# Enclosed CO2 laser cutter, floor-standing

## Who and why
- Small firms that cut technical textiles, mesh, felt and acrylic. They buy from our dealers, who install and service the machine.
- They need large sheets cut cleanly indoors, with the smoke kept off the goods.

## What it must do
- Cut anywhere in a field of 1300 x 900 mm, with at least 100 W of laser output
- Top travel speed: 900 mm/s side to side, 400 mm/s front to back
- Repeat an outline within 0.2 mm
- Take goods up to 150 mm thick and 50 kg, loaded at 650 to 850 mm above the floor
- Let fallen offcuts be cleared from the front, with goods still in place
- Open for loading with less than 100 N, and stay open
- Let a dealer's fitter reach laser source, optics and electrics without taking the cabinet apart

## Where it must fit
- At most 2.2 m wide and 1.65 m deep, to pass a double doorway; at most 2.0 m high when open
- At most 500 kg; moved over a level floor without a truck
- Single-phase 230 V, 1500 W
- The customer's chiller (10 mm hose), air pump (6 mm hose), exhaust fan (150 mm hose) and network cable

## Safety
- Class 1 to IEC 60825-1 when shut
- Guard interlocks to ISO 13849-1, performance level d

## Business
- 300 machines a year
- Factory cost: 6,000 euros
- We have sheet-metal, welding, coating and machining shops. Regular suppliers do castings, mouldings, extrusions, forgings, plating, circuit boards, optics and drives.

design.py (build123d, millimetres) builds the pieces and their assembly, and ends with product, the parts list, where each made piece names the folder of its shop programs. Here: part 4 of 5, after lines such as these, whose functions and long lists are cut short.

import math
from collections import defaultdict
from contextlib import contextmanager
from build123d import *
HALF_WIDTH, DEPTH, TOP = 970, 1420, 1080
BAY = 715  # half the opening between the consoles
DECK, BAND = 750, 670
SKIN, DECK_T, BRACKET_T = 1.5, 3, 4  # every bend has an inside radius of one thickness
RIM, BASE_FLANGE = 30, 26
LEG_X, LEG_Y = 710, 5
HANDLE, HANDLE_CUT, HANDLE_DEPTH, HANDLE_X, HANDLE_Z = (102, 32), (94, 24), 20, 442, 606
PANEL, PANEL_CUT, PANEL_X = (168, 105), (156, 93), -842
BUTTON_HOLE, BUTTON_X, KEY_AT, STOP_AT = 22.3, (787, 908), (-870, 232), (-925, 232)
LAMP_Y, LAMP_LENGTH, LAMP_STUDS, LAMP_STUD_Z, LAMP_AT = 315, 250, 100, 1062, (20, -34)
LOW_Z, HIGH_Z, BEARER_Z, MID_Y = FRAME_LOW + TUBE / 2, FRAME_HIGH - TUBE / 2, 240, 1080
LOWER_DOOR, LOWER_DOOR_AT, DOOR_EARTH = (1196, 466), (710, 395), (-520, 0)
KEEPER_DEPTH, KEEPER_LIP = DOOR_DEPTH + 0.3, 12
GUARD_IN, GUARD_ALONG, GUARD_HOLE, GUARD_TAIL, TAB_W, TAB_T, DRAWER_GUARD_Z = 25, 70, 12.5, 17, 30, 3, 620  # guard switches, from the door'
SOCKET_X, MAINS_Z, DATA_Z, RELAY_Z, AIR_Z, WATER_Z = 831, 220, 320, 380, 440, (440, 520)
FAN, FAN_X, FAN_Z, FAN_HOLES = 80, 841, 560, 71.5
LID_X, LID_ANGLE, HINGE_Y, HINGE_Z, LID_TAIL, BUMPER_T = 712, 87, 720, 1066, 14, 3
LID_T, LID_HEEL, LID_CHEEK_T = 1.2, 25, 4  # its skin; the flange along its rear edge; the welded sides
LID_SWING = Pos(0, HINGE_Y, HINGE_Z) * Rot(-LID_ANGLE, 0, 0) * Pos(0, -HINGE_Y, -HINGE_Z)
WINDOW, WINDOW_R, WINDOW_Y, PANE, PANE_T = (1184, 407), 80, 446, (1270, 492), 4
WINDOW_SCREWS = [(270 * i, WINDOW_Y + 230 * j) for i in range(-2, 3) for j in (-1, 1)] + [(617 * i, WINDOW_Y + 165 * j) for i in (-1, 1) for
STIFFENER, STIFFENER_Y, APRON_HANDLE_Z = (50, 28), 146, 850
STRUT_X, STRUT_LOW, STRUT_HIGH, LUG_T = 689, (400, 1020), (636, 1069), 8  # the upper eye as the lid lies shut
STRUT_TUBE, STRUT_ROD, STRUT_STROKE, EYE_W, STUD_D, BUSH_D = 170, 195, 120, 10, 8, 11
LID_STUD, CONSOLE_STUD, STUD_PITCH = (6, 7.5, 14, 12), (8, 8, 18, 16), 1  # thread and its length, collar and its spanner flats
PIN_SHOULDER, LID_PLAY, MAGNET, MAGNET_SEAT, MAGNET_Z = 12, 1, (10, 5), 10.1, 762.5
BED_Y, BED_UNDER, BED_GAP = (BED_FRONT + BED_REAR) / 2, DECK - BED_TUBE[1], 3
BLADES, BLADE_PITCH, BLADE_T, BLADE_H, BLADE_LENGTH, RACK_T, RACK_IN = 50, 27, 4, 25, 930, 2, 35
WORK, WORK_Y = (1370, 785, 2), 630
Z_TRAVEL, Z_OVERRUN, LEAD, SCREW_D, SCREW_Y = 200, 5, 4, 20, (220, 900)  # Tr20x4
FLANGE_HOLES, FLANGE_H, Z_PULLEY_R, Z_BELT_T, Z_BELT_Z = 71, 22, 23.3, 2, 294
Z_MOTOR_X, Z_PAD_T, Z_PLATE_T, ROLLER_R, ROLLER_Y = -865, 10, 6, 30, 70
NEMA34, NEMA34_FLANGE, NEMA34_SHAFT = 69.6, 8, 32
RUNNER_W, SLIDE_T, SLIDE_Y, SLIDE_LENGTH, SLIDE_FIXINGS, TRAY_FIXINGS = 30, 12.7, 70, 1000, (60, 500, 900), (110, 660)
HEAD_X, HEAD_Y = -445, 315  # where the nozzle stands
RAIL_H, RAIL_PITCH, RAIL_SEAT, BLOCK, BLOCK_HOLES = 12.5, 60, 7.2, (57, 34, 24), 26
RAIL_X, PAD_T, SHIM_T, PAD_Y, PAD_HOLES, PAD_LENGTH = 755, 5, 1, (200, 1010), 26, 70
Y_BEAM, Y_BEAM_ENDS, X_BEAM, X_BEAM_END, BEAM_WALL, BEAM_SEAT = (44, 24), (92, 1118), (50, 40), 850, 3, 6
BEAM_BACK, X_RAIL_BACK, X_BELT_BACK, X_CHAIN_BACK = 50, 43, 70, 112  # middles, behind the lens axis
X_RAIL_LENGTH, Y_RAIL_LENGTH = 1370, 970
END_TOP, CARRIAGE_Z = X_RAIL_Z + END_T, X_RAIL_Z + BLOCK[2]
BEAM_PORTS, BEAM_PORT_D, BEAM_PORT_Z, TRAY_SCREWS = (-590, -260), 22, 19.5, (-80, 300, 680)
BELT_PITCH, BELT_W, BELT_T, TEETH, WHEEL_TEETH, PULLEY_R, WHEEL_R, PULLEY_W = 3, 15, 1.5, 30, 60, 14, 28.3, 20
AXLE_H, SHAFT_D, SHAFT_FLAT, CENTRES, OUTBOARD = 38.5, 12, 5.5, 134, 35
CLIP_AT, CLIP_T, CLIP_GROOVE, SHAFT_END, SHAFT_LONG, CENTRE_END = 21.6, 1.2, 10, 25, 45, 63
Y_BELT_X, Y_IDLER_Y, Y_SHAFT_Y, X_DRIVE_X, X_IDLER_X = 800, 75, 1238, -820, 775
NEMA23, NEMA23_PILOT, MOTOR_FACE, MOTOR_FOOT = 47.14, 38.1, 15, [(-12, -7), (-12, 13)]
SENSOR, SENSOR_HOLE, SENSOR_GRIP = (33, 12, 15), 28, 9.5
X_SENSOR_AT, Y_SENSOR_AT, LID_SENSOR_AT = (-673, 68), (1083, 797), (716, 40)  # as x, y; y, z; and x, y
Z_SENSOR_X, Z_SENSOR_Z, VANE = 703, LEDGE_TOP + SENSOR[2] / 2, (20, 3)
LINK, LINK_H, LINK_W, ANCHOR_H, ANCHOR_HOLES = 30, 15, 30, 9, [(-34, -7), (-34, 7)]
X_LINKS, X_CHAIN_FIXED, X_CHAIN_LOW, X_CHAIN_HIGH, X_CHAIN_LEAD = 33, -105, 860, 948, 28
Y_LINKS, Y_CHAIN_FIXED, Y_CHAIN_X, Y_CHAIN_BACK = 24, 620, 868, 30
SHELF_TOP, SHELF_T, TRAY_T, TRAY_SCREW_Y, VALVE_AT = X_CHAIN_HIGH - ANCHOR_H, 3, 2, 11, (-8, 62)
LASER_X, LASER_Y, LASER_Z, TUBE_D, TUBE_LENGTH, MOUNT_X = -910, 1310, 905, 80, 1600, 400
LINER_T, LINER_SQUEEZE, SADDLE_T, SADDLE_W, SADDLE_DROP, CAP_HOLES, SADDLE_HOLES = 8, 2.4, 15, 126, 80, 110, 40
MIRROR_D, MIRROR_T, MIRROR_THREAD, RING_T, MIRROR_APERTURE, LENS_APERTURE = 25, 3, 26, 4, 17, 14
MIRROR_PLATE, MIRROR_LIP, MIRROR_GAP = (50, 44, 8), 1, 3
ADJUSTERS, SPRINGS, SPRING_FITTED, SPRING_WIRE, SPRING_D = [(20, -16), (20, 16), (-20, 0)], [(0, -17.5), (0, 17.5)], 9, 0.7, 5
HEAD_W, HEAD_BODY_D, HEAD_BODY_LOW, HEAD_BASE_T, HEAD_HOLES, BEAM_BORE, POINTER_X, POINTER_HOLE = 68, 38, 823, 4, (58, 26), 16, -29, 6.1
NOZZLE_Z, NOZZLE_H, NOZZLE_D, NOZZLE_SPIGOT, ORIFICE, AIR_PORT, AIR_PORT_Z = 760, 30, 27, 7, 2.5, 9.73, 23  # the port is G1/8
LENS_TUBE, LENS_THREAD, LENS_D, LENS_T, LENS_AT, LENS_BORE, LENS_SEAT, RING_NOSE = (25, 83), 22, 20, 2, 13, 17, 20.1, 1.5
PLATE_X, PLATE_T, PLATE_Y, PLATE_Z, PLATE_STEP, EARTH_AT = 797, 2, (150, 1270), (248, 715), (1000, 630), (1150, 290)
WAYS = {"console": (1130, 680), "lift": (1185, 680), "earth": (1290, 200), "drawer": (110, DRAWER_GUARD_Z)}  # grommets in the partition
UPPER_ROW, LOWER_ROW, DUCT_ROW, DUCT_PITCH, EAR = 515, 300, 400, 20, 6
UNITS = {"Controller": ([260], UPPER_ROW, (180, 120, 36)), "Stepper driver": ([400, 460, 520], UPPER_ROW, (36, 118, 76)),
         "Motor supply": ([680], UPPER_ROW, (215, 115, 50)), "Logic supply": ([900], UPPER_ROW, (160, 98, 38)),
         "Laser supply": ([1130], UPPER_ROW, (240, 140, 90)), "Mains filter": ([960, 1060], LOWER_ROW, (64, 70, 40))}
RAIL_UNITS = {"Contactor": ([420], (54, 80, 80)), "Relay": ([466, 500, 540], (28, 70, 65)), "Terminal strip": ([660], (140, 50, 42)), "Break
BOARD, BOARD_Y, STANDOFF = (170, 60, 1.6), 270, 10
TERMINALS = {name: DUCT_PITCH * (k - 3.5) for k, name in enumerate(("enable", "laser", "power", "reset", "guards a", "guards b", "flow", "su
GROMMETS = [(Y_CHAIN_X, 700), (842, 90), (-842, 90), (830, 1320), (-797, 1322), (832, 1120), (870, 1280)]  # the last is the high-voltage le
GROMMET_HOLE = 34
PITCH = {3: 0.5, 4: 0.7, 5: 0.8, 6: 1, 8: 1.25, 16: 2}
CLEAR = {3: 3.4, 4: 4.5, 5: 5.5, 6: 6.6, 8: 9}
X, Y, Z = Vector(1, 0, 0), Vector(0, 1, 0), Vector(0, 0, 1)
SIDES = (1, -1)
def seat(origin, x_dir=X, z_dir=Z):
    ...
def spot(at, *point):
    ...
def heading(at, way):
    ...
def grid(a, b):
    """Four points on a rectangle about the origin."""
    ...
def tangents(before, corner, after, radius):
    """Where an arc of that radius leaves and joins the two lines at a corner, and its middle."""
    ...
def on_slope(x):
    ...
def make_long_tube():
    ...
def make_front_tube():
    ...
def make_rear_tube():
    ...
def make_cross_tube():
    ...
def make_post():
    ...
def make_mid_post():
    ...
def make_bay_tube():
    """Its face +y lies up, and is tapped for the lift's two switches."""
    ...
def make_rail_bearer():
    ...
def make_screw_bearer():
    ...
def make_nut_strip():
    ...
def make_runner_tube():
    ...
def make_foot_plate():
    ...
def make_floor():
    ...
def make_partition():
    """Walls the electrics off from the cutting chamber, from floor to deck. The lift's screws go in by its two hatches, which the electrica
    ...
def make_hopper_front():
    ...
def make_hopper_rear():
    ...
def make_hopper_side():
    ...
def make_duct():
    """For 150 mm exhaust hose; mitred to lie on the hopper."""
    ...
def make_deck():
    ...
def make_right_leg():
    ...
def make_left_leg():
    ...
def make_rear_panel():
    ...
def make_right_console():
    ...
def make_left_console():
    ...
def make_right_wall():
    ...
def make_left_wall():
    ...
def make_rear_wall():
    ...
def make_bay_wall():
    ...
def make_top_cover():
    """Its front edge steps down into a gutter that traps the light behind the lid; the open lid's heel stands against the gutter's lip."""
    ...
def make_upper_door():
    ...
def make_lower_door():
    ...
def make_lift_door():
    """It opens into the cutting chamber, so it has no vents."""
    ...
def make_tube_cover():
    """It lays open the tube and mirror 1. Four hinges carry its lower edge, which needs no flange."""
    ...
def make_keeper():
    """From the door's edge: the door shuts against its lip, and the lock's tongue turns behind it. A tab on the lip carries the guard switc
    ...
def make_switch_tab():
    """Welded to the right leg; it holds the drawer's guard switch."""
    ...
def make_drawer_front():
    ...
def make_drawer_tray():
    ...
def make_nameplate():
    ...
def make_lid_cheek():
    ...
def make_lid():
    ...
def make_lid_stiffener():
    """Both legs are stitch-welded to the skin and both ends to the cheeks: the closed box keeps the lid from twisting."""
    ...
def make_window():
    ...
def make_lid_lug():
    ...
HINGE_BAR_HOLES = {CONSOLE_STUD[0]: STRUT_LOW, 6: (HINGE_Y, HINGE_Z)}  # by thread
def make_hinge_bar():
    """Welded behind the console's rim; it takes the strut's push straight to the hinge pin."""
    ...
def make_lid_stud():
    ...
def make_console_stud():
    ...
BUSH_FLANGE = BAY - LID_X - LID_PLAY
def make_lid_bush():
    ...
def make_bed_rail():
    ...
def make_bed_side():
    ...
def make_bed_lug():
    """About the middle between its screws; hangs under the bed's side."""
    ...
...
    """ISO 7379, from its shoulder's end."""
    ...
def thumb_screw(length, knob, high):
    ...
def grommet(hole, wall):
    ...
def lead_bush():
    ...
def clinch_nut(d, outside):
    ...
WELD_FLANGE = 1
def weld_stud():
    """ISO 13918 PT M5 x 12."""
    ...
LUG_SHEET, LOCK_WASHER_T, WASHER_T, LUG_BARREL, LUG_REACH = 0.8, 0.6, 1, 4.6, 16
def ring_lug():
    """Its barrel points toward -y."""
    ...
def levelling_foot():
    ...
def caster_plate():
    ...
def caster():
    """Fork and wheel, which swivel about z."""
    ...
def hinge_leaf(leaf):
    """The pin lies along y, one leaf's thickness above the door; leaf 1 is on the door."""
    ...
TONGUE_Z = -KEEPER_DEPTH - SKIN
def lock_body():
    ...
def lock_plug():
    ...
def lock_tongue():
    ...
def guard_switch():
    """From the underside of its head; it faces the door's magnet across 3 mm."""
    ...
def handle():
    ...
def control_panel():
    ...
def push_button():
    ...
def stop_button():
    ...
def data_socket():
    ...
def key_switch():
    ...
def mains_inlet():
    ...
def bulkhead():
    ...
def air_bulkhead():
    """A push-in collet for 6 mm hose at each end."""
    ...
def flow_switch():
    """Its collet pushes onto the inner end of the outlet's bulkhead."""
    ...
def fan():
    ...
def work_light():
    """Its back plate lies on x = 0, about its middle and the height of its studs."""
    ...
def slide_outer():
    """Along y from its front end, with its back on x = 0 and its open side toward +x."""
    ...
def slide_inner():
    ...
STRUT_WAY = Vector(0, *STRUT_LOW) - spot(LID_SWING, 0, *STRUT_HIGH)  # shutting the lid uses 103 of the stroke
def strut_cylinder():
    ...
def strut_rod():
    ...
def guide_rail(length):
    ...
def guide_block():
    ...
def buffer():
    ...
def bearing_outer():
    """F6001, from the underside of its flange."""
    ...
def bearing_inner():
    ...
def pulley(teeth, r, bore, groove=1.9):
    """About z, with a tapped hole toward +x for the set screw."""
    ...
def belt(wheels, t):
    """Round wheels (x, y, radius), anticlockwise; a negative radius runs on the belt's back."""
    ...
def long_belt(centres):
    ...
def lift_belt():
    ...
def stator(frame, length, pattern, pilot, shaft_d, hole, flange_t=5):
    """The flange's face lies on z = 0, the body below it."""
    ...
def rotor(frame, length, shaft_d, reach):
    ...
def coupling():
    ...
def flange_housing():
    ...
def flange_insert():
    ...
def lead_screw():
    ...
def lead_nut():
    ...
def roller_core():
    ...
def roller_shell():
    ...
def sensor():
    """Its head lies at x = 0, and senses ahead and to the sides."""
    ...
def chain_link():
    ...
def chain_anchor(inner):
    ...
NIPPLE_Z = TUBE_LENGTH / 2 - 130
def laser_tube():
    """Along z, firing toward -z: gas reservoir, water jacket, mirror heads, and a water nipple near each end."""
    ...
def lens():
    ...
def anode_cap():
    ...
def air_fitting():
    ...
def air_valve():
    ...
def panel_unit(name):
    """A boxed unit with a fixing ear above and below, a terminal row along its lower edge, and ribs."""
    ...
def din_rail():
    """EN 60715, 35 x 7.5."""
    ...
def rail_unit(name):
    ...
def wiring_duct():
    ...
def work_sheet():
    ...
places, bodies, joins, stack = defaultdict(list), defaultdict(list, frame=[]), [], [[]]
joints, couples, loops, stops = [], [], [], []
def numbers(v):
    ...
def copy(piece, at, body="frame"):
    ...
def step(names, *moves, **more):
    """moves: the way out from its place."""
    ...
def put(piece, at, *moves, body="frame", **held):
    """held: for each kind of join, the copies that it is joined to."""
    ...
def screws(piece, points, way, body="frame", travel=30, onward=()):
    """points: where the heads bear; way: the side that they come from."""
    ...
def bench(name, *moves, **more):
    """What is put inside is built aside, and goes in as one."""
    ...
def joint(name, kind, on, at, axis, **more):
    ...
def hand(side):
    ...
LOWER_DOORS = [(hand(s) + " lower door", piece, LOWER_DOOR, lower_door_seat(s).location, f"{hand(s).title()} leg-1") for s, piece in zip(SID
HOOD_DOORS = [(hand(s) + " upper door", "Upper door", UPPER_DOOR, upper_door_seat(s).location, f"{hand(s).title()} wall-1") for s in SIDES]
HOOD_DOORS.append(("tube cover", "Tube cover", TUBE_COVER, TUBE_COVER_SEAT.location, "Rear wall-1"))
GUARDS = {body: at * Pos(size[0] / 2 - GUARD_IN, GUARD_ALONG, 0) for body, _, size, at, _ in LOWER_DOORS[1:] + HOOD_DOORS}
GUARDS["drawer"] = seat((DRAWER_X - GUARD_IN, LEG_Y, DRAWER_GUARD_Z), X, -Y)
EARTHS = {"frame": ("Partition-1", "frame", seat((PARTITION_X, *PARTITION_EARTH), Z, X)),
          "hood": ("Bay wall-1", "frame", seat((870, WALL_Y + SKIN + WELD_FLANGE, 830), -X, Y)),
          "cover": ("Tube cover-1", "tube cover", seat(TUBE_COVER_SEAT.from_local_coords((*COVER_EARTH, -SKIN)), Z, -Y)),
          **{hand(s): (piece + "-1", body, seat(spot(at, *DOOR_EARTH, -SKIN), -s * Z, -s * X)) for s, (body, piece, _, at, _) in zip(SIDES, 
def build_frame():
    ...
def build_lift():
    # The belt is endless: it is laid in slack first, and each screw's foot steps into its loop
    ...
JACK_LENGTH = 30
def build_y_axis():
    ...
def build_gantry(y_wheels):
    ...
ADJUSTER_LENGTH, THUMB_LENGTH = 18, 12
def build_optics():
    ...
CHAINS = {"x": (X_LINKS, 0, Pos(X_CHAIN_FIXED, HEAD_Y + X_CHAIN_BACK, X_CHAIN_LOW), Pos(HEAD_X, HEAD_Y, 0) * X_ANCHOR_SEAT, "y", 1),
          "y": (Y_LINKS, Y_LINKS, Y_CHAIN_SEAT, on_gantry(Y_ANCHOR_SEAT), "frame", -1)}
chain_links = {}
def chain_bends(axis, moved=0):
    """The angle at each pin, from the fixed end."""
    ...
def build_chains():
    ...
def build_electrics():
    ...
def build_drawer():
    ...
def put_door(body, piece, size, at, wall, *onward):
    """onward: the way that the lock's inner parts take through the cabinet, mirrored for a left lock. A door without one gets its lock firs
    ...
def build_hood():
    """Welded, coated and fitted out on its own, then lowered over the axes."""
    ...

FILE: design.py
def build_lid():
    at, up = LID_SWING, heading(LID_SWING, Z)
    with bench("lid", Z * 100):
        lid = put("Lid", at, body="lid")
        stiffener = put("Lid stiffener", at * Pos(0, STIFFENER_Y, TOP - LID_T), -up * 60, body="lid", weld=[lid])
        cheeks = [put("Lid cheek", at * Pos(s * (LID_X - LID_CHEEK_T / 2), 0, 0), s * X * 30, body="lid", weld=[lid, stiffener]) for s in SIDES]
        for s, cheek in zip(SIDES, cheeks):
            put("Lid lug", at * seat((s * (LID_X - LID_CHEEK_T), *STRUT_HIGH), Y, -s * X), -s * X * 30, body="lid", weld=[cheek])
        for s, cheek in zip(SIDES, cheeks):
            put("Lid bush", at * seat((s * (LID_X + BUSH_FLANGE), HINGE_Y, HINGE_Z), Y, -s * X), s * X * 30, body="lid", press=[cheek])
            put("Lid stud", at * seat((s * (LID_X - LID_CHEEK_T - LUG_T), *STRUT_HIGH), Y, -s * X), -s * X * 30, body="lid")
            put("Handle", at * seat((s * HANDLE_X, 0, APRON_HANDLE_Z), X, -Y), heading(at, -Y) * 30, body="lid", snap=[lid])
            put("Bumper", at * Pos(s * (LID_X - 60), RIM / 2, DECK + BUMPER_T), -up * 20, body="lid", glue=[lid])
        put("Lid magnet", at * seat((LID_X, LID_SENSOR_AT[1], MAGNET_Z), Y, -X), -X * 20, body="lid", glue=[cheeks[0]])
        put("Window", at * Pos(0, 0, TOP - LID_T - PANE_T), -up * 60, body="lid")
        screws("Button screw M4x14", [spot(at, *p, TOP) for p in WINDOW_SCREWS], up, "lid")
        for piece, under in (("Washer M4", 0), ("Insert nut M4", 0.8)):
            screws(piece, [spot(at, *p, TOP - LID_T - PANE_T - under) for p in WINDOW_SCREWS], -up, "lid")
    joint("lid", "hinge", "frame", (0, HINGE_Y, HINGE_Z), X, range=[0, LID_ANGLE], holds_by=["Strut cylinder-1", "Strut rod-1"])
    # Open, the struts stand at their own end stops and the heel only backs them up; shut, the lid lies on its two bumpers
    stops.extend([{"joint": "lid", "at": 0, "between": [lid, "Top cover-1"]}, {"joint": "lid", "at": LID_ANGLE, "between": [lid, "Deck-1"]}])
    for s in SIDES:
        screws("Hinge pin", [(s * (BAY + SKIN), HINGE_Y, HINGE_Z)], -s * X)
        put("Console stud", seat((s * (BAY + SKIN), *STRUT_LOW), Y, -s * X), -s * X * 30)
        high, low, cylinder, rod = spot(at, s * STRUT_X, *STRUT_HIGH), Vector(s * STRUT_X, *STRUT_LOW), hand(s) + " strut", hand(s) + " rod"
        step(spring := [copy("Strut cylinder", seat(high, X, STRUT_WAY), cylinder), copy("Strut rod", seat(low, X, -STRUT_WAY), rod)], -s * X * 30)
        for eye, body, pin in ((high, "lid", "Lid stud"), (low, "frame", "Console stud")):
            put("Clip 6", seat(eye - s * X * (EYE_W / 2 + 0.12), -Z, -s * X), Z * 20, body=body, snap=[f"{pin}-{1 + (s < 0)}"])
        joint(cylinder, "hinge", "lid", high, X)
        joint(rod, "slide", cylinder, low, -STRUT_WAY.normalized(), range=[0, STRUT_STROKE], holds_by=spring)
        loops.append({"between": [rod, "frame"], "at": numbers(low), "axis": [1, 0, 0]})


def build():
    build_frame()
    build_lift()
    y_wheels = build_y_axis()
    build_drawer()
    build_electrics()
    build_gantry(y_wheels)
    build_optics()
    build_chains()
    for door in LOWER_DOORS:
        put_door(*door)
    build_hood()
    build_lid()
    for s, door in zip(SIDES, HOOD_DOORS):
        put_door(*door, -Y * 100, -s * X * 350)
    put("Work sheet", Pos(0, WORK_Y, DECK), Z * 3, -Y * 1100, body="z", rests=[f"Blade-{k}" for k in (1, BLADES // 2, BLADES)])


# Cables and hoses

def laid(body, d, *corners):
    """Points with directions along straight runs, whose corners are bent to a little over three diameters."""
    points = [Vector(c) for c in corners]
    marks = [(points[0], points[1] - points[0])]
    for a, b, c in zip(points, points[1:], points[2:]):
        start, _, end = tangents(a, b, c, 3.2 * d)
        marks += [(start, b - a), (end, c - b)]
    marks.append((points[-1], points[-1] - points[-2]))
    return [[body, numbers(p), numbers(way.normalized())] for p, way in marks]


EARTH = "#7ab829 plastic"


def through_chain(axis, lane):
    return [[body, numbers(spot(at, LINK / 2, lane, 0)), numbers(heading(at, X))] for body, at in chain_links[axis]]


def harness():
    g, cables = HEAD_Y, []
    top = lambda name: UNITS[name][1] + UNITS[name][2][1] / 2
    under = lambda name: UNITS[name][1] - UNITS[name][2][1] / 2
    board = lambda name: (BOARD_Y + TERMINALS[name], LOWER_ROW + BOARD[1] / 2 - 4)
    (chain_x, chain_y), (side_x, side_y), _, (bay_x, bay_y), (water_x, water_y), (home_x, home_y), (anode_x, anode_y) = GROMMETS
    rear, axle = DEPTH - LEG_Y, END_TOP + AXLE_H

    def cable(d, finish, *runs):
        cables.append({"d": d, "finish": finish, "through": [p for run in runs for p in run]})

    def fixed(d, finish, *corners):
        cable(d, finish, laid("frame", d, *corners))

    def to_gantry(d, lane, source, in_beam, *onward):
        """Up through the deck, along the Y chain, and into the open end of the X beam."""
        x, low, high, (y, z) = chain_x + lane, DECK + ANCHOR_H, END_TOP + ANCHOR_H, in_beam
        return (laid("frame", d, *source, (x, chain_y, source[-1][2]), (x, chain_y, low), (x, Y_CHAIN_FIXED + 10, low)), through_chain("y", lane),
                laid("y", d, (x, g + Y_CHAIN_BACK + 10, high), (x, g + 120, high), (x + 42, g + 120, z), (x + 42, g + y, z), *onward))

    def to_head(d, lane, y_lane, source, in_beam, *onward):
        y, (by, bz), port = g + X_CHAIN_BACK + lane, in_beam, BEAM_PORTS[1] + lane
        runs = to_gantry(d, y_lane, source, in_beam, (port, g + by, bz), (port, y, bz), (port + 60, y, X_CHAIN_LOW), (X_CHAIN_FIXED - 10, y, X_CHAIN_LOW))
        return (*runs, through_chain("x", lane), laid("x", d, (HEAD_X + X_CHAIN_LEAD - 10, y, X_CHAIN_HIGH), *[(HEAD_X + u, g + v, w) for u, v, w in onward]))

    def in_duct(k, finish, a, b):
        x, z = PLATE_X + 13 + 4 * (k % 8), DUCT_ROW - 10 + 4 * (k // 8)
        mouth = PLATE_X + 13 + 4 * (k % 2)
        fixed(4 if finish.startswith("grey") else 3, finish, (mouth, *a), (x, a[0], z), (x, b[0], z), (mouth, *b))

    def to_board(k, y, *source):
        """In at the rear end of the duct, and down to a terminal of the interlock board."""
        x, z = PLATE_X + 14 + 3.2 * k, DUCT_ROW + 15
        fixed(4, "grey plastic", *source, (x, PLATE_Y[1] + 15 + 4 * k, source[-1][2]), (x, PLATE_Y[1] + 15 + 4 * k, z), (x, y, z), (x, y, LOWER_ROW + BOARD[1] / 2 - 4))

    def to_strip(k, finish, *source):
        """Down before the units, to the terminal strip."""
        x, y, (_, start, z) = 884 + 5 * (k % 4), 610 + 14 * k, source[-1]
        fixed(4, finish, *source, (x, start, z), (x, y, z), (x, y, 355), (820, y, 355), (820, y, LOWER_ROW + 25))

    def way(name, x, dy, dz):
        """A place at x on a lane through one of the partition's grommets."""
        return x, WAYS[name][0] + dy, WAYS[name][1] + dz

    tail = lambda body, far=0: tuple(spot(GUARDS[body], 0, 0, -KEEPER_DEPTH - GUARD_TAIL - far))
    drivers, control, valve_y = top("Stepper driver"), top("Controller"), VALVE_AT[1]
    cable(6, "black rubber", *to_gantry(6, -7.5, [(chain_x - 7.5, 400, drivers), (chain_x - 7.5, 400, 640)], (52, 831.5), (BEAM_PORTS[0], g + 52, 831.5), (BEAM_PORTS[0], g + 150, 831.5), (BEAM_PORTS[0], g + 150, axle), (X_DRIVE_X + CENTRES + 28.5, g + 150, axle)))
    cable(4, "grey plastic", *to_gantry(4, 4.25, [(820, 250, control), (820, 250, 655), (chain_x + 4.25, 330, 655)], (39, 826), (-868, g + 39, 826), (-868, g + 4, 826), (-760, g + 4, 826), (-760, g + 4, 862), (-760, g + X_SENSOR_AT[1], 862), (X_SENSOR_AT[0] - SENSOR[0], g + X_SENSOR_AT[1], 862)))
    cable(6, "#2f4fd0 plastic", *to_head(6, -3, -1.25, [(SOCKET_X, rear - 20, AIR_Z), (SOCKET_X, 1345, AIR_Z), (chain_x - 1.25, 1290, AIR_Z + 60), (chain_x - 1.25, 1290, 625)], (45, 833),
                                        (-48, X_CHAIN_BACK - 3, X_CHAIN_HIGH), (-48, valve_y, X_CHAIN_HIGH), (VALVE_AT[0] - 18, valve_y, X_CHAIN_HIGH)))
    cable(4, "grey plastic", *to_head(4, 5, 8.5, [(820, 270, control), (820, 270, 645), (chain_x + 8.5, 350, 645)], (60, 829),
                                    (-58, X_CHAIN_BACK + 5, X_CHAIN_HIGH), (-58, 50, X_CHAIN_HIGH), (POINTER_X, 35, 935), (POINTER_X, 35, 895), (POINTER_X, 0, 895), (POINTER_X, 0, 853)))
    port = NOZZLE_Z + AIR_PORT_Z
    cable(6, "#2f4fd0 plastic", [["x", [HEAD_X + VALVE_AT[0] + 18, g + valve_y, X_CHAIN_HIGH], [1, 0, 0]], ["x", [HEAD_X + 72, g + 15, 915], numbers(Vector(0.2, -0.4, -1).normalized())], ["x", [HEAD_X + 78, g, 840], [0, 0, -1]], ["focus", [HEAD_X + NOZZLE_D / 2 + 17.5, g, port], [-1, 0, 0]]])
    fixed(6, "black rubber", (850, 460, drivers), (850, 460, 665), (850, 1200, 665), (bay_x - 6, bay_y - 5, 665), (bay_x - 6, bay_y - 5, 780), (760, Y_SHAFT_Y + CENTRES, 780), (OUTBOARD + MOTOR_FACE + 79, Y_SHAFT_Y + CENTRES, 780))
    fixed(6, "black rubber", (842, 520, drivers), (842, 520, 688), way("lift", 842, 0, 8), way("lift", Z_MOTOR_X, 0, 8), (Z_MOTOR_X, WAYS["lift"][0], 220), (Z_MOTOR_X, BED_Y + 43, 220))
    fixed(6, "red rubber", (878, 1220, top("Laser supply")), (878, 1220, 690), (anode_x, anode_y, 690), (anode_x, anode_y, 830), (anode_x, LASER_Y, LASER_Z), (TUBE_LENGTH / 2 + 8, LASER_Y, LASER_Z))
    fixed(3, "black plastic", (826, 1200, top("Laser supply")), (826, 1200, 650), (bay_x - 4, bay_y + 9, 650), (bay_x - 4, bay_y + 9, 850), (760, 1392, 850), (-780, 1392, 850), (-780, 1392, LASER_Z), (-780, LASER_Y + 14, LASER_Z))
    fixed(12, "white silicone", (-SOCKET_X, rear - 30, WATER_Z[1]), (-SOCKET_X, water_y + 7, WATER_Z[1]), (water_x, water_y + 7, 680), (water_x, water_y + 7, 832), (-690, 1384, 832), (560, 1384, 832), (NIPPLE_Z, LASER_Y, 795), (NIPPLE_Z, LASER_Y, LASER_Z - 40))
    fixed(12, "white silicone", (-NIPPLE_Z, LASER_Y, LASER_Z + 40), (-NIPPLE_Z, LASER_Y, 1000), (-740, 1255, 1000), (-740, 1255, 865), (water_x, water_y - 7, 810), (water_x, water_y - 7, 680), (-SOCKET_X, 1275, 590), (-SOCKET_X, 1275, WATER_Z[0]), (-SOCKET_X, rear - 86, WATER_Z[0]))
    x, z = RAIL_X - (Y_BEAM[0] + SENSOR[2]) / 2, Y_SENSOR_AT[1] - SENSOR[0] + 3
    fixed(4, "grey plastic", (x, Y_SENSOR_AT[0] + SENSOR[1] / 2, z), (x, 1165, z), (home_x, 1165, z), (home_x, home_y, z), (home_x, home_y, 700), (826, 290, 700), (826, 290, control))
    for s, lane, (x, y, z) in zip(SIDES, ((-8, -1), (0, -8)), ((812, 310, 650), (818, 300, 644))):
        high = way("lift", s * Z_SENSOR_X, *lane)
        fixed(4, "grey plastic", (high[0], MID_Y - SENSOR_HOLE + SENSOR[0], Z_SENSOR_Z), (*high[:2], Z_SENSOR_Z), high, (x, *high[1:]), (x, high[1], z), (x, y, z), (x, y, control))
    up_front = lambda x, y=side_y: [(x, y, 780), (x, 25, 780), (x, 25, 945)]  # along the console's front, clear of gantry and beam
    fixed(5, "grey plastic", (816, 230, control), (816, 230, 688), way("console", 816, 0, 8), way("console", -side_x, 0, 8), (-side_x, side_y, 688), *up_front(-side_x), on_slope(PANEL_X).from_local_coords((0, 0, -24)))
    to_strip(4, "yellow plastic", (*KEY_AT, TOP - 42), (*KEY_AT, 985), *up_front(-side_x - 9)[::-1], (-side_x - 9, side_y, 681), way("console", -side_x - 9, 8, 1))
    fixed(4, "yellow plastic", (KEY_AT[0] - 6, KEY_AT[1], TOP - 42), (KEY_AT[0] - 6, KEY_AT[1], 1010), (*STOP_AT, 1010), (*STOP_AT, TOP - 42))
    lamp_x, lamp_y, lamp_z = BAY + SKIN + LAMP_AT[0], LAMP_Y - LAMP_LENGTH / 2, LAMP_STUD_Z + LAMP_AT[1]
    fixed(4, "white plastic", (808, 210, control), (808, 210, 683), way("console", 808, -8, 3), way("console", 9 - side_x, -8, 3), (9 - side_x, side_y, 683), *up_front(9 - side_x), (-lamp_x, 150, 990), (-lamp_x, 150, lamp_z), (-lamp_x, lamp_y, lamp_z))
    fixed(4, "white plastic", (812, 190, control), (812, 190, 640), (side_x - 8, side_y, 680), *up_front(side_x - 8), (lamp_x, 150, 985), (lamp_x, 150, lamp_z), (lamp_x, lamp_y, lamp_z))
    reset, laser = ([on_slope(x).from_local_coords((0, 0, -far)) for far in (42, 67)] for x in BUTTON_X)
    to_strip(2, "grey plastic", *reset, *up_front(side_x, side_y + 11)[::-1], (side_x, side_y + 11, 632))
    fixed(4, "grey plastic", *laser, *up_front(side_x + 6, side_y + 5)[::-1], (side_x + 6, side_y + 5, DUCT_ROW - 6), (816, 130, DUCT_ROW - 6), (816, board("laser")[0], DUCT_ROW - 6), (816, *board("laser")))
    x, y = LID_SENSOR_AT
    to_strip(0, "grey plastic", (x + SENSOR[0], y, 758), (765, y, 758), (765, 12, 758), (side_x, 12, 758), (side_x, side_y - 7, 766), (side_x, side_y - 7, 600))
    x, y, z = tail("right upper door", 13)
    to_strip(1, "grey plastic", tail("right upper door"), (x, y, z), (x, y, 762), (x, 18, 762), (side_x + 6, 18, 762), (side_x + 6, side_y - 7, 762), (side_x + 6, side_y - 7, 608))
    x, y, z = tail("drawer", 15)
    to_strip(3, "grey plastic", tail("drawer"), (x, y, z), (724, y, z), way("drawer", 724, 0, 0))
    x, y, z = tail("left upper door", 13)
    to_strip(5, "grey plastic", tail("left upper door"), (x, y, z), (x, y, 955), (x, 14, 955), (x, 14, 790), (-side_x - 5, 14, 790), (-side_x - 5, side_y + 9, 790), (-side_x - 5, side_y + 9, 673), way("console", -side_x - 5, -4, -7))
    x, y, z = tail("left lower door", 18)
    to_strip(6, "grey plastic", tail("left lower door"), (x, y, z), (x, y, 673), way("console", x, 4, -7))
    x, y, z = tail("tube cover", 15)
    to_strip(7, "grey plastic", tail("tube cover"), (x, y, z), (x, y, 1044), (880, y, 1044), (880, y, 815), (bay_x, bay_y, 790), (bay_x, bay_y, 660))
    to_board(2, board("flow")[0], (-SOCKET_X - 13, 1370, WATER_Z[0]), (-875, 1370, WATER_Z[0]), (-875, WAYS["lift"][0] + 8, 560), way("lift", -875, 8, -1), way("lift", PLATE_X + 20.4, 8, -1))
    fixed(8, "black rubber", (SOCKET_X, rear - 24, MAINS_Z), (SOCKET_X, 800, MAINS_Z), (SOCKET_X, 800, LOWER_ROW - 40))
    barrel = lambda place, far=0: spot(EARTHS[place][2], 0, -LUG_REACH - far, LOCK_WASHER_T + LUG_BARREL / 2 - 0.1)
    strip = lambda k: [(812, 724 - 4 * k, LOWER_ROW - 25), (812 + 4 * k, 724 - 4 * k, 200)]
    riser = lambda k, x, y: [*strip(k), (812 + 4 * k, 1290, 200), (x + 45, y, 290), (x + 45, y, 640), (x, y, 700), (x, y, 775)]
    fixed(3, EARTH, *strip(0), (812, 1340, 200), barrel("frame", 50), barrel("frame"))
    fixed(3, EARTH, *riser(1, bay_x + 2, bay_y - 11), barrel("hood", 55), barrel("hood"))
    cable(3, EARTH, laid("frame", 3, *riser(2, bay_x + 4, bay_y + 9), (bay_x + 4, 1375, 800)), laid("tube cover", 3, barrel("cover", 20), barrel("cover")))
    for k, s in enumerate(SIDES, 3):
        across = [way("earth", x, 0, 0) for x in (812 + 4 * k, s * 900)]
        cable(3, EARTH, laid("frame", 3, *strip(k), *across, (*across[1][:2], LOWER_DOOR_AT[1] - 40)), laid(hand(s) + " lower door", 3, barrel(hand(s), 20), barrel(hand(s))))
    fixed(5, "grey plastic", (828, 542, LOWER_ROW - 35), (840, 542, 235), (840, 1180, 235), (840, 1320, RELAY_Z), (SOCKET_X, 1345, RELAY_Z), (SOCKET_X, rear - 42, RELAY_Z))
    fixed(4, "grey plastic", (826, 500, LOWER_ROW - 35), (826, 500, 240), (826, 534, 240), (826, 534, LOWER_ROW - 35))
    lug_x, earth_z = PLATE_X + LOCK_WASHER_T + LUG_BARREL / 2 - 0.1, MAINS_Z + 12
    fixed(3, EARTH, (SOCKET_X - 9, rear - 24, earth_z), (SOCKET_X - 9, 1240, earth_z), (lug_x, 1190, earth_z), (lug_x, EARTH_AT[0], earth_z), (lug_x, EARTH_AT[0], EARTH_AT[1] - LUG_REACH))
    fixed(5, "grey plastic", (SOCKET_X, rear - 42, DATA_Z), (SOCKET_X, 1320, DATA_Z), (SOCKET_X, 1320, 612), (826, 335, 612), (826, 335, control))
    fixed(4, "grey plastic", (FAN_X + 15, rear - SKIN - 25, FAN_Z + 38), (FAN_X + 15, 940, FAN_Z + 38), (825, 900, FAN_Z + 38), (825, 900, top("Logic supply")))
    low = lambda y, name: (y, LOWER_ROW + (RAIL_UNITS[name][1] if name in RAIL_UNITS else UNITS[name][2])[1] / 2)
    up = lambda y, name: (y, under(name))
    wires = [("brown", low(800, "Breaker"), low(940, "Mains filter")), ("brown", low(820, "Breaker"), low(1040, "Mains filter")), ("brown", low(980, "Mains filter"), low(400, "Contactor")),
             ("brown", low(1080, "Mains filter"), up(940, "Logic supply")), ("brown", low(440, "Contactor"), up(760, "Motor supply")), 
             ("brown", low(440, "Contactor"), low(460, "Relay")), ("brown", low(480, "Relay"), up(1200, "Laser supply")),
             *[("red", up(620, "Motor supply"), up(y, "Stepper driver")) for y in UNITS["Stepper driver"][0]], *[("grey", up(320, "Controller"), up(y, "Stepper driver")) for y in UNITS["Stepper driver"][0]],
             ("red", up(860, "Logic supply"), low(700, "Terminal strip")), ("red", low(640, "Terminal strip"), up(280, "Controller")), ("red", low(620, "Terminal strip"), board("supply")),
             ("red", low(600, "Terminal strip"), low(420, "Contactor")), ("grey", low(420, "Contactor"), up(260, "Controller")),
             *[("grey", low(y, "Terminal strip"), board(name)) for y, name in ((660, "reset"), (680, "guards a"), (720, "guards b"))], ("grey", board("power"), low(460, "Relay")), ("grey", board("power"), up(200, "Controller")),
             ("grey", up(1040, "Laser supply"), board("enable")), ("grey", up(1060, "Laser supply"), up(220, "Controller")), *[("grey", low(y, "Relay"), up(200, "Controller")) for y in RAIL_UNITS["Relay"][0][1:]]]
    cores = [(core, a, b) for colour, a, b in sorted(wires, key=lambda w: w[0] == "grey") for core in {"brown": ("brown", "blue"), "red": ("red", "black")}.get(colour, (colour,))]
    for k, (colour, a, b) in enumerate(cores):
        in_duct(k, colour + " plastic", a, b)
    return cables



def tracing():
    width, depth, corner, stride, speed = 900, 600, 120, LINK, 550
    path = [(0, 0)]
    for x, y in ((width - corner, 0), (width, corner), (width, depth), (corner, depth), (0, depth - corner), (0, 0)):
        (a, b), count = path[-1], round(max(abs(x - path[-1][0]), abs(y - path[-1][1])) / stride)
        path += [(a + (x - a) * k / count, b + (y - b) * k / count) for k in range(1, count + 1)]
    moves = []
    for before, after in zip(path, path[1:]):
        move = dict(zip("xy", after))
        for axis, (links, closing, *_) in CHAINS.items():
            pairs = enumerate(zip(chain_bends(axis), chain_bends(axis, move[axis])))
            move |= {f"{axis} link {k + (k < closing)}": round(b - a, 3) for k, (a, b) in pairs if k not in (3, closing, links - (closing == links))}
        moves.append({"move": move, "seconds": round(max(abs(after[0] - before[0]) / speed, abs(after[1] - before[1]) / 400), 2), "steady": True})
    return moves


if __name__ == "__main__":
    build()
    copies = lambda name, piece: [at * piece for at in places[name]]
    assembly = Compound(children=[
        *copies("Long tube", make_long_tube()),  # Long tube
        *copies("Cross tube", make_cross_tube()),  # Cross tube
        *copies("Foot plate", make_foot_plate()),  # Foot plate
        *copies("Post", make_post()),  # Post
        *copies("Front tube", make_front_tube()),  # Front tube
        *copies("Rear tube", make_rear_tube()),  # Rear tube
        *copies("Screw bearer", make_screw_bearer()),  # Screw bearer
        *copies("Nut strip", make_nut_strip()),  # Nut strip
        *copies("Mid post", make_mid_post()),  # Mid post
        *copies("Rail bearer", make_rail_bearer()),  # Rail bearer
        *copies("Runner tube", make_runner_tube()),  # Runner tube
        *copies("Partition", make_partition()),  # Partition
        *copies("Floor", make_floor()),  # Floor
        *copies("Bay tube", make_bay_tube()),  # Bay tube
        *copies("Hopper rear", make_hopper_rear()),  # Hopper rear
        *copies("Hopper side", make_hopper_side()),  # Hopper side
        *copies("Hopper front", make_hopper_front()),  # Hopper front
        *copies("Duct", make_duct()),  # Duct
        *copies("Right leg", make_right_leg()),  # Right leg
        *copies("Left leg", make_left_leg()),  # Left leg
        *copies("Rear panel", make_rear_panel()),  # Rear panel
        *copies("Deck", make_deck()),  # Deck
        *copies("Rail pad", make_rail_pad()),  # Rail pad
        *copies("Rail shim", make_rail_shim()),  # Rail shim
        *copies("Keeper", make_keeper()),  # Keeper
        *copies("Switch tab", make_switch_tab()),  # Switch tab
        *copies("Lift pad", make_lift_pad()),  # Lift pad
        *copies("Nut hanger", make_nut_hanger()),  # Nut hanger
        *copies("Lift plate", make_lift_plate()),  # Lift plate
        *copies("Roller post", make_roller_post()),  # Roller post
        *copies("Bed rail", make_bed_rail()),  # Bed rail
        *copies("Bed side", make_bed_side()),  # Bed side
        *copies("Bed lug", make_bed_lug()),  # Bed lug
        *copies("Bed vane", make_bed_vane()),  # Bed vane
        *copies("Blade rack", make_blade_rack()),  # Blade rack
        *copies("Blade", make_blade()),  # Blade
        *copies("Y beam", make_y_beam()),  # Y beam
        *copies("Stop block", make_stop_block()),  # Stop block
        *copies("Pulley fork", make_pulley_fork()),  # Pulley fork
        *copies("Centre shaft", make_centre_shaft()),  # Centre shaft
        *copies("Motor bracket", make_motor_bracket()),  # Motor bracket
        *copies("Half shaft", make_half_shaft()),  # Half shaft
        *copies("Drive shaft", make_drive_shaft()),  # Drive shaft
        *copies("Idler shaft", make_idler_shaft()),  # Idler shaft
        *copies("Jack block", make_jack_block()),  # Jack block
        *copies("Drawer front", make_drawer_front()),  # Drawer front
        *copies("Drawer tray", make_drawer_tray()),  # Drawer tray
        *copies("Nameplate", make_nameplate()),  # Nameplate
        *copies("Electrical plate", make_electrical_plate()),  # Electrical plate
        *copies("Interlock board", make_interlock_board()),  # Interlock board
        *copies("X beam", make_x_beam()),  # X beam
        *copies("Gantry foot", make_gantry_foot()),  # Gantry foot
        *copies("Chain tray", make_chain_tray()),  # Chain tray
        *copies("Y belt clamp", make_y_belt_clamp()),  # Y belt clamp
        *copies("Idler plate", make_idler_plate()),  # Idler plate
        *copies("Drive plate", make_drive_plate()),  # Drive plate
        *copies("Head body", make_head_body()),  # Head body
        *copies("Carriage", make_carriage()),  # Carriage
        *copies("Mirror block", make_mirror_block()),  # Mirror block
        *copies("Mirror plate", make_mirror_plate()),  # Mirror plate
        *copies("Mirror ring", make_mirror_ring()),  # Mirror ring
        *copies("Mirror spring", make_mirror_spring()),  # Mirror spring
        *copies("Lens tube", make_lens_tube()),  # Lens tube
        *copies("Lens ring", make_lens_ring()),  # Lens ring
        *copies("Nozzle", make_nozzle()),  # Nozzle
        *copies("Chain bracket", make_chain_bracket()),  # Chain bracket
        *copies("X belt clamp", make_x_belt_clamp()),  # X belt clamp
        *copies("Mirror pedestal", make_mirror_pedestal()),  # Mirror pedestal
        *copies("Mirror stand", make_mirror_stand()),  # Mirror stand
        *copies("Tube bracket", make_tube_bracket()),  # Tube bracket
        *copies("Tube saddle", make_tube_saddle()),  # Tube saddle
        *copies("Tube cap", make_tube_cap()),  # Tube cap
        *copies("Lower door", make_lower_door()),  # Lower door
        *copies("Lift door", make_lift_door()),  # Lift door
        *copies("Bay wall", make_bay_wall()),  # Bay wall
        *copies("Right wall", make_right_wall()),  # Right wall
        *copies("Left wall", make_left_wall()),  # Left wall

        *copies("Rear wall", make_rear_wall()),  # Rear wall
        *copies("Right console", make_right_console()),  # Right console
        *copies("Left console", make_left_console()),  # Left console
        *copies("Hinge bar", make_hinge_bar()),  # Hinge bar
        *copies("Top cover", make_top_cover()),  # Top cover
        *copies("Tube cover", make_tube_cover()),  # Tube cover
        *copies("Lid", make_lid()),  # Lid
        *copies("Lid stiffener", make_lid_stiffener()),  # Lid stiffener
        *copies("Lid cheek", make_lid_cheek()),  # Lid cheek
        *copies("Lid lug", make_lid_lug()),  # Lid lug
        *copies("Lid bush", make_lid_bush()),  # Lid bush
        *copies("Lid stud", make_lid_stud()),  # Lid stud
        *copies("Window", make_window()),  # Window
        *copies("Console stud", make_console_stud()),  # Console stud
        *copies("Upper door", make_upper_door()),  # Upper door
        *copies("Clinch nut M5", clinch_nut(5, 8.7)),  # Clinch nut M5
        *copies("Weld stud", weld_stud()),  # Weld stud
        *copies("Clinch nut M4", clinch_nut(4, 7.9)),  # Clinch nut M4
        *copies("Caster plate", caster_plate()),  # Caster plate
        *copies("Caster", caster()),  # Caster
        *copies("Levelling foot", levelling_foot()),  # Levelling foot
        *copies("Lead nut", lead_nut()),  # Lead nut
        *copies("Lift pulley", pulley(TEETH, Z_PULLEY_R, SCREW_D, 3.2)),  # Lift pulley
        *copies("Flange bearing housing", flange_housing()),  # Flange bearing housing
        *copies("Flange bearing insert", flange_insert()),  # Flange bearing insert
        *copies("Z motor stator", stator(86, 80, NEMA34, 73, 14, CLEAR[5], NEMA34_FLANGE)),  # Z motor stator
        *copies("Z motor rotor", rotor(86, 80, 14, NEMA34_SHAFT)),  # Z motor rotor
        *copies("Lift motor pulley", pulley(TEETH, Z_PULLEY_R, 14, 3.2)),  # Lift motor pulley
        *copies("Roller core", roller_core()),  # Roller core
        *copies("Roller shell", roller_shell()),  # Roller shell
        *copies("Lift belt", lift_belt()),  # Lift belt
        *copies("Home sensor", sensor()),  # Home sensor
        *copies("Y rail", guide_rail(Y_RAIL_LENGTH)),  # Y rail
        *copies("Guide block", guide_block()),  # Guide block
        *copies("Buffer", buffer()),  # Buffer
        *copies("Bearing inner ring", bearing_inner()),  # Bearing inner ring
        *copies("Bearing outer ring", bearing_outer()),  # Bearing outer ring
        *copies("Clip 10", clip(CLIP_GROOVE, 20, CLIP_T)),  # Clip 10
        *copies("Belt wheel", pulley(WHEEL_TEETH, WHEEL_R, SHAFT_D)),  # Belt wheel
        *copies("Y motor stator", stator(57, 79, NEMA23, NEMA23_PILOT, 8, 5)),  # Y motor stator
        *copies("Y motor rotor", rotor(57, 79, 8, 21)),  # Y motor rotor
        *copies("Motor pulley", pulley(TEETH, PULLEY_R, 8)),  # Motor pulley
        *copies("Reduction belt", belt([(0, 0, WHEEL_R), (CENTRES, 0, PULLEY_R)], BELT_T)),  # Reduction belt
        *copies("Coupling", coupling()),  # Coupling
        *copies("Pulley", pulley(TEETH, PULLEY_R, SHAFT_D)),  # Pulley
        *copies("Jack screw", hex_bolt(4, JACK_LENGTH, 7, 2.8)),  # Jack screw
        *copies("Slide outer member", slide_outer()),  # Slide outer member
        *copies("Slide inner member", slide_inner()),  # Slide inner member
        *copies("Handle", handle()),  # Handle
        *copies("Grommet", grommet(GROMMET_HOLE, DECK_T)),  # Grommet
        *copies("Partition grommet", grommet(GROMMET_HOLE, SKIN)),  # Partition grommet
        *copies("Mains inlet", mains_inlet()),  # Mains inlet
        *copies("Data socket", data_socket()),  # Data socket
        *copies("Relay socket", data_socket()),  # Relay socket
        *copies("Air bulkhead", air_bulkhead()),  # Air bulkhead
        *copies("Bulkhead", bulkhead()),  # Bulkhead
        *copies("Flow switch", flow_switch()),  # Flow switch
        *copies("Lock washer", sleeve(10, 5.3, LOCK_WASHER_T)),  # Lock washer
        *copies("Earth lug", ring_lug()),  # Earth lug
        *copies("Fan", fan()),  # Fan
        *copies("Earth stud", sleeve(5, 0, 12)),  # Earth stud
        *copies("Standoff", sleeve(4.2, 3, STANDOFF)),  # Standoff
        *copies("Wiring duct", wiring_duct()),  # Wiring duct
        *copies("Mounting rail", din_rail()),  # Mounting rail
        *copies("Contactor", rail_unit("Contactor")),  # Contactor
        *copies("Relay", rail_unit("Relay")),  # Relay
        *copies("Terminal strip", rail_unit("Terminal strip")),  # Terminal strip
        *copies("Breaker", rail_unit("Breaker")),  # Breaker
        *copies("Controller", panel_unit("Controller")),  # Controller
        *copies("Stepper driver", panel_unit("Stepper driver")),  # Stepper driver
        *copies("Motor supply", panel_unit("Motor supply")),  # Motor supply
        *copies("Logic supply", panel_unit("Logic supply")),  # Logic supply
        *copies("Laser supply", panel_unit("Laser supply")),  # Laser supply
        *copies("Mains filter", panel_unit("Mains filter")),  # Mains filter
        *copies("Lid switch", sensor()),  # Lid switch
        *copies("Guard switch", guard_switch()),  # Guard switch
        *copies("Guard nut", nut(12, 18, 6)),  # Guard nut
        *copies("Door magnet", sleeve(MAGNET[0], 0, MAGNET[1])),  # Door magnet
        *copies("Y belt", long_belt(Y_SHAFT_Y - Y_IDLER_Y)),  # Y belt
        *copies("Beam grommet", grommet(BEAM_PORT_D, BEAM_WALL)),  # Beam grommet
        *copies("X rail", guide_rail(X_RAIL_LENGTH)),  # X rail
        *copies("X motor stator", stator(57, 56, NEMA23, NEMA23_PILOT, 8, 5)),  # X motor stator
        *copies("X motor rotor", rotor(57, 56, 8, 21)),  # X motor rotor
        *copies("Pointer", sleeve(6, 0, 18)),  # Pointer
        *copies("Lead bush", lead_bush()),  # Lead bush
        *copies("Mirror", sleeve(MIRROR_D, 0, MIRROR_T)),  # Mirror
        *copies("Lens", lens()),  # Lens
        *copies("Air fitting", air_fitting()),  # Air fitting
        *copies("X belt", long_belt(X_IDLER_X - X_DRIVE_X)),  # X belt
        *copies("Air valve", air_valve()),  # Air valve
        *copies("Laser tube", laser_tube()),  # Laser tube
        *copies("Tube liner", sleeve(TUBE_D + 2 * LINER_T, TUBE_D, SADDLE_T)),  # Tube liner
        *copies("Anode cap", anode_cap()),  # Anode cap
        *copies("Chain anchor", chain_anchor(False)),  # Chain anchor
        *copies("Chain driver", chain_anchor(True)),  # Chain driver
        *copies("Chain link", chain_link()),  # Chain link
        *copies("Hinge fixed leaf", hinge_leaf(-1)),  # Hinge fixed leaf
        *copies("Hinge door leaf", hinge_leaf(1)),  # Hinge door leaf
        *copies("Torque hinge fixed leaf", hinge_leaf(-1)),  # Torque hinge fixed leaf
        *copies("Torque hinge door leaf", hinge_leaf(1)),  # Torque hinge door leaf
        *copies("Lock body", lock_body()),  # Lock body
        *copies("Lock plug", lock_plug()),  # Lock plug
        *copies("Lock tongue", lock_tongue()),  # Lock tongue
        *copies("Lamp stud", sleeve(4, 0, 12)),  # Lamp stud
        *copies("Work light", work_light()),  # Work light
        *copies("Control panel", control_panel()),  # Control panel
        *copies("Key switch", key_switch()),  # Key switch
        *copies("Emergency stop", stop_button()),  # Emergency stop
        *copies("Reset button", push_button()),  # Reset button
        *copies("Laser button", push_button()),  # Laser button
        *copies("Bumper", revolved([(0, 0), (10, 0), (8.4, -BUMPER_T), (0, -BUMPER_T)])),  # Bumper
        *copies("Lid magnet", sleeve(MAGNET[0], 0, MAGNET[1])),  # Lid magnet
        *copies("Washer M4", sleeve(9, 4.3, 0.8)),  # Washer M4
        *copies("Washer M5", sleeve(10, 5.3, WASHER_T)),  # Washer M5
        *copies("Insert nut M4", insert_nut()),  # Insert nut M4
        *copies("Strut cylinder", strut_cylinder()),  # Strut cylinder
        *copies("Strut rod", strut_rod()),  # Strut rod
        *copies("Clip 6", clip(6, 12, 0.7)),  # Clip 6
        *copies("Work sheet", work_sheet()),  # Work sheet
        *copies("Screw M8x12", cap_screw(8, 12)),  # Screw M8x12
        *copies("Nut M16", nut(16, 24, 14.8)),  # Nut M16
        *copies("Lead screw", lead_screw()),  # Lead screw
        *copies("Screw M5x16", cap_screw(5, 16)),  # Screw M5x16
        *copies("Set screw M4x6", set_screw(4, 6)),  # Set screw M4x6
        *copies("Screw M8x20", cap_screw(8, 20)),  # Screw M8x20
        *copies("Screw M5x12", cap_screw(5, 12)),  # Screw M5x12
        *copies("Screw M5x20", cap_screw(5, 20)),  # Screw M5x20
        *copies("Screw M8x30", cap_screw(8, 30)),  # Screw M8x30
        *copies("Screw M8x45", cap_screw(8, 45)),  # Screw M8x45
        *copies("Nut M8", nut(8, 13, 6.8)),  # Nut M8
        *copies("Screw M3x16", cap_screw(3, 16)),  # Screw M3x16
        *copies("Screw M5x10", cap_screw(5, 10)),  # Screw M5x10
        *copies("Screw M5x8", cap_screw(5, 8)),  # Screw M5x8
        *copies("Screw M4x16", cap_screw(4, 16)),  # Screw M4x16
        *copies("Screw M4x10", cap_screw(4, 10)),  # Screw M4x10
        *copies("Thin nut M4", nut(4, 7, 2.2)),  # Thin nut M4
        *copies("Screw M4x20", cap_screw(4, 20)),  # Screw M4x20
        *copies("Tapping screw", tapping_screw()),  # Tapping screw
        *copies("Button screw M4x6", button_screw(4, 6)),  # Button screw M4x6
        *copies("Ring nut", nut(22, 27, 5)),  # Ring nut
        *copies("Port nut", nut(14, 19, 4)),  # Port nut
        *copies("Nut M5", nut(5, 8, 4.7)),  # Nut M5
        *copies("Screw M3x6", cap_screw(3, 6)),  # Screw M3x6
        *copies("Screw M3x12", cap_screw(3, 12)),  # Screw M3x12
        *copies("Screw M4x8", cap_screw(4, 8)),  # Screw M4x8
        *copies("Screw M4x12", cap_screw(4, 12)),  # Screw M4x12
        *copies("Screw M3x14", cap_screw(3, 14)),  # Screw M3x14
        *copies("Adjuster", thumb_screw(ADJUSTER_LENGTH, 10, 6)),  # Adjuster
        *copies("Screw M3x25", cap_screw(3, 25)),  # Screw M3x25
        *copies("Thumb screw", thumb_screw(THUMB_LENGTH, 14, 4)),  # Thumb screw
        *copies("Screw M5x35", cap_screw(5, 35)),  # Screw M5x35
        *copies("Button screw M4x8", button_screw(4, 8)),  # Button screw M4x8
        *copies("Lock nut", nut(19, 22, 4)),  # Lock nut
        *copies("Nut M4", nut(4, 7, 3.2)),  # Nut M4
        *copies("Button screw M4x14", button_screw(4, 14)),  # Button screw M4x14
        *copies("Hinge pin", shoulder_screw()),  # Hinge pin
    ])

    def made(material, finish, *names, **more):
        return {name: {"folder": name.lower().replace(" ", "_"), "material": material, "finish": finish, **more} for name in names}

    def bought(what, material, finish, grams=None, **more):
        return {"bought": what, "material": material, "finish": finish, **({"grams": grams} if grams else {}), **more}

    def thread(male, d, start, end, pitch=None):
        return {"male": male, "d": d, "pitch": pitch or PITCH[d], "from": list(start), "to": list(end)}

    def axial(male, d, low, high, pitch=None):
        return [thread(male, d, (0, 0, low), (0, 0, high), pitch)]

    def set_screw_hole(bore, r):
        return [thread(False, 4, (bore / 2, 0, 0), (r, 0, 0))]

    WHITE, TEAL, BLACK, ANODISED = "#ccd2cc paint", "#17688f paint", "#1b1c1e paint", "#1b1c1e anodised aluminium"
    STEEL, ALUMINIUM = "steel C45", "aluminium 6061-T6"
    HINGE, LOCK, STRUT, SLIDE = "cabinet hinge 40 x 44, die-cast", "cam lock 19 mm, quarter turn, with ramped tongue", f"gas spring 8/18, stroke {STRUT_STROKE}, 500 N, damped both ways, with eyes", f"ball slide 45 x {SLIDE_LENGTH} with hold-in detent"
    TORQUE_HINGE, CASTER = "torque hinge 40 x 44, 2.5 Nm, die-cast", "swivel caster 63 mm, 200 kg"
    BEARING, FLANGE, LEAD_SCREW, ROLLER = "flanged ball bearing F6001-2RS 12 x 28 x 8", "flanged bearing KFL004", "lead screw Tr20x4 with brass flange nut", "belt idler 60 x 18 on two ball bearings"
    X_MOTOR, Y_MOTOR, Z_MOTOR = "stepper motor NEMA 23, three-phase, 0.9 Nm 5.6 A", "stepper motor NEMA 23, three-phase, 1.5 Nm 5.8 A", "stepper motor NEMA 34, three-phase, 4 Nm 5.8 A"
    PANEL_THREAD = axial(True, 22, 0, -16, 1)
    REDUCTION, PULLEY_PITCH_R = WHEEL_TEETH / TEETH, TEETH * BELT_PITCH / (2000 * math.pi)

    product = {
        "name": "CO2 laser cutter 1300 x 900",
        "yearly": 300,
        "pieces": {
            **made("mild steel S235", WHITE, "Long tube", "Front tube", "Rear tube", "Cross tube", "Post", "Mid post", "Bay tube", "Rail bearer", "Screw bearer", "Runner tube", "Foot plate", "Rail pad", "Nut strip", "Switch tab"),
            **made("mild steel S235", WHITE, "Hinge bar", threads=[thread(False, d, (-LUG_T / 2, *p), (LUG_T / 2, *p), STUD_PITCH) for d, p in HINGE_BAR_HOLES.items()]),
            **made("steel DC01", WHITE, "Floor", "Partition", "Hopper front", "Hopper rear", "Hopper side", "Deck", "Right leg", "Left leg", "Rear panel", "Right console", "Left console", "Right wall", "Left wall",
                   "Rear wall", "Bay wall", "Top cover", "Upper door", "Lower door", "Lift door", "Tube cover", "Keeper", "Drawer front", "Drawer tray"),
            **made("mild steel S235", WHITE, "Duct"),
            **made("steel DC01", TEAL, "Lid", "Lid stiffener"),
            **made("mild steel S235", TEAL, "Lid cheek"),
            **made("mild steel S235", TEAL, "Lid lug", threads=axial(False, 6, 0, LUG_T)),
            **made("acrylic", "clear", "Window"),
            **made("aluminium 5052-H32", "#1630c8 paint", "Nameplate"),
            **made("free-cutting steel 11SMnPb30", "zinc steel", "Lid stud", threads=axial(True, LID_STUD[0], -1.6, -LID_STUD[1], STUD_PITCH)),
            **made("free-cutting steel 11SMnPb30", "zinc steel", "Console stud", threads=axial(True, CONSOLE_STUD[0], -1.6, -CONSOLE_STUD[1], STUD_PITCH)),
            **made("free-cutting steel 11SMnPb30", "zinc steel", "Roller post"),
            **made("acetal (POM)", "white plastic", "Lid bush"),
            **made("mild steel S235", "#e2e5e2 paint", "Bed rail", "Bed side", "Bed lug", "Bed vane"),
            **made("steel DC01", "#e2e5e2 paint", "Blade rack"),
            **made("aluminium 6063-T6", "#4a5256 anodised aluminium", "Blade"),
            **made("mild steel S235", "zinc steel", "Nut hanger", "Motor bracket", "Mirror pedestal", "Tube bracket", "Lift plate", "Lift pad"),
            **made("aluminium 6063-T6", ANODISED, "X beam", "Y beam", "X belt clamp", "Y belt clamp", "Mirror stand"),
            **made(ALUMINIUM, ANODISED, "Gantry foot", "Drive plate", "Idler plate", "Pulley fork", "Jack block", "Stop block", "Carriage", "Head body", "Mirror block", "Tube saddle", "Tube cap"),
            **made("steel DC01", BLACK, "Chain tray"),
            **made("mild steel S235", BLACK, "Chain bracket"),
            **made("stainless steel 303", "stainless steel", "Idler shaft", "Drive shaft", "Centre shaft", "Half shaft"),
            **made(ALUMINIUM, ANODISED, "Mirror plate", threads=axial(False, MIRROR_THREAD, MIRROR_T - 1, MIRROR_BACK, 1) + [thread(False, 4, (*p, -MIRROR_LIP), (*p, MIRROR_BACK)) for p in ADJUSTERS]),
            **made(ALUMINIUM, ANODISED, "Mirror ring", threads=axial(True, MIRROR_THREAD, 0, RING_T, 1)),
            **made(ALUMINIUM, ANODISED, "Lens tube", threads=axial(False, LENS_THREAD, 0, LENS_TAP, 1)),
            **made(ALUMINIUM, ANODISED, "Lens ring", threads=axial(True, LENS_THREAD, 0, RING_T, 1)),
            **made(ALUMINIUM, ANODISED, "Nozzle", threads=axial(True, LENS_THREAD, NOZZLE_H + 2, NOZZLE_H + NOZZLE_SPIGOT, 1)),
            **made("stainless steel 304", "stainless steel", "Mirror spring"),
            **made("galvanised steel DX51D", "zinc steel", "Electrical plate", "Rail shim"),
            **made("FR4", "green plastic", "Interlock board"),
            **{name: {"bought": "ISO4762 " + name.split()[-1]} for name in places if name.startswith("Screw M")},
            **{name: {"bought": "ISO7380 " + name.split()[-1]} for name in places if name.startswith("Button screw")},
            **{name: {"bought": "ISO4032 " + name.split()[-1]} for name in places if name.startswith("Nut M")},
            "Set screw M4x6": {"bought": "ISO4026 M4x6"},
            "Tapping screw": {"bought": "TAPPING 4.2x9.5"},
            "Thin nut M4": {"bought": "ISO4035 M4", "finish": "brass"},
            "Clip 10": {"bought": "DIN6799 10"},
            "Clip 6": {"bought": "DIN6799 6"},
            "Lamp stud": {"bought": "STUD M4x12"},
            "Earth stud": {"bought": "STUD M5x12"},
            "Clinch nut M4": {"bought": "CLINCH M4"},
            "Clinch nut M5": {"bought": "CLINCH M5"},
            "Washer M4": {"bought": "ISO7089 M4"},
            "Washer M5": {"bought": "ISO7089 M5"},
            "Guard nut": {"bought": "ISO4035 M12x1"},
            "Insert nut M4": {"bought": "ISO10511 M4"},
            "Jack screw": {"bought": f"ISO4017 M4x{JACK_LENGTH}"},
            "Weld stud": bought("weld stud ISO 13918 PT M5 x 12", "mild steel S235", "copper", threads=axial(True, 5, WELD_FLANGE, 12)),
            "Lead bush": bought("cable bush 6 x 4.2 x 9", "rubber", "black rubber"),
            "Lock washer": bought("toothed lock washer DIN 6798 A 5.3", "spring steel", "zinc steel"),
            "Earth lug": bought("ring terminal lug M5 for 2.5 mm2", "copper", "zinc steel"),
            "Beam grommet": bought("cable grommet 22 mm", "rubber", "black rubber"),
            "Standoff": {"bought": "STANDOFF M3x10"},
            "Bumper": {"bought": "FOOT 20x3"},
            "Lid magnet": {"bought": "MAGNET 10x5"},
            "Door magnet": {"bought": "MAGNET 10x5"},
            "Hinge pin": bought("shoulder screw ISO 7379 8 x 12, M6", STEEL, "zinc steel", threads=axial(True, 6, 0, -11)),
            "Adjuster": bought("knurled adjusting screw M4 x 18", "brass C360", "brass", threads=axial(True, 4, 0, -ADJUSTER_LENGTH)),
            "Thumb screw": bought("knurled screw DIN 653 M4 x 12", "brass C360", BLACK, threads=axial(True, 4, 0, -THUMB_LENGTH)),
            "Grommet": bought("cable grommet 34 mm", "rubber", "black rubber"),
            "Partition grommet": bought("cable grommet 34 mm for 1.5 mm sheet", "rubber", "black rubber"),
            "Levelling foot": bought("levelling foot M16 x 100, pad 70", STEEL, "zinc steel", 380, threads=axial(True, 16, 30, 125)),
            "Caster plate": bought(CASTER, STEEL, "dark grey paint", 150),
            "Caster": bought(CASTER, STEEL, "dark grey paint", 500),
            "Hinge fixed leaf": bought(HINGE, "zinc", "chrome"),
            "Hinge door leaf": bought(HINGE, "zinc", "chrome"),
            "Torque hinge fixed leaf": bought(TORQUE_HINGE, "zinc", "chrome"),
            "Torque hinge door leaf": bought(TORQUE_HINGE, "zinc", "chrome"),
            "Lock body": bought(LOCK, "zinc", "chrome", threads=axial(True, 19, 0, TONGUE_Z + 0.2, 1)),
            "Lock plug": bought(LOCK, "zinc", "chrome", threads=axial(False, 4, TONGUE_Z - 2.5, TONGUE_Z + 6.5)),
            "Lock nut": bought("thin nut M19 x 1", STEEL, "zinc steel", threads=axial(False, 19, 0, 4, 1)),
            "Lock tongue": bought("lock tongue 32 mm", STEEL, "zinc steel"),
            "Handle": bought("recessed snap-in handle 102 x 32", "ABS", "#5d676d plastic"),
            "Slide outer member": bought(SLIDE, STEEL, "zinc steel", 740),
            "Slide inner member": bought(SLIDE, STEEL, "zinc steel", 540, threads=[thread(False, 4, (6, y, 0), (SLIDE_T, y, 0)) for y in TRAY_FIXINGS]),
            "Strut cylinder": bought(STRUT, STEEL, BLACK, 140),
            "Strut rod": bought(STRUT, STEEL, "chrome", 90),
            "X rail": bought("profile rail EGR15, 1370 long", "bearing steel 100Cr6", "steel", 1710),
            "Y rail": bought("profile rail EGR15, 970 long", "bearing steel 100Cr6", "steel", 1210),
            "Guide block": bought("preloaded ball block EGH15CA ZA with seals and steel scrapers", "bearing steel 100Cr6", "steel", 150, threads=[thread(False, 4, (u, v, BLOCK[2]), (u, v, BLOCK[2] - 6.5)) for u, v in grid(BLOCK_HOLES, BLOCK_HOLES)]),
            "Buffer": bought("rubber buffer 12 x 14 with M4 stud", "rubber", "black rubber", threads=axial(True, 4, 0, -8)),
            "Bearing outer ring": bought(BEARING, "bearing steel 100Cr6", "steel", 15),
            "Bearing inner ring": bought(BEARING, "bearing steel 100Cr6", "steel", 8),
            "Pulley": bought("timing pulley HTD 3M, 30 teeth, bore 12", ALUMINIUM, "aluminium", threads=set_screw_hole(SHAFT_D, PULLEY_R)),
            "Motor pulley": bought("timing pulley HTD 3M, 30 teeth, bore 8", "brass C360", "brass", threads=set_screw_hole(8, PULLEY_R)),
            "Belt wheel": bought("timing pulley HTD 3M, 60 teeth, bore 12", ALUMINIUM, "aluminium", threads=set_screw_hole(SHAFT_D, WHEEL_R)),
            "Lift pulley": bought("timing pulley HTD 5M, 30 teeth, bore 20", ALUMINIUM, "aluminium", threads=set_screw_hole(SCREW_D, Z_PULLEY_R)),
            "Lift motor pulley": bought("timing pulley HTD 5M, 30 teeth, bore 14", ALUMINIUM, "aluminium", threads=set_screw_hole(14, Z_PULLEY_R)),
            "X belt": bought("timing belt HTD 3M x 15, steel cord, 3280 long", "rubber", "black rubber"),
            "Y belt": bought("timing belt HTD 3M x 15, steel cord, 2416 long", "rubber", "black rubber"),
            "Reduction belt": bought("timing belt HTD 405-3M-15", "rubber", "black rubber"),
            "Lift belt": bought("timing belt HTD 5M x 15, polyurethane, welded endless", "TPU", "black rubber"),
            "X motor stator": bought(X_MOTOR, STEEL, BLACK, 580),
            "X motor rotor": bought(X_MOTOR, STEEL, "steel", 170),
            "Y motor stator": bought(Y_MOTOR, STEEL, BLACK, 840),
            "Y motor rotor": bought(Y_MOTOR, STEEL, "steel", 260),
            "Z motor stator": bought(Z_MOTOR, STEEL, BLACK, 1700),
            "Z motor rotor": bought(Z_MOTOR, STEEL, "steel", 650),
            "Coupling": bought("clamp coupling 30 x 34, bores 12", ALUMINIUM, "aluminium"),
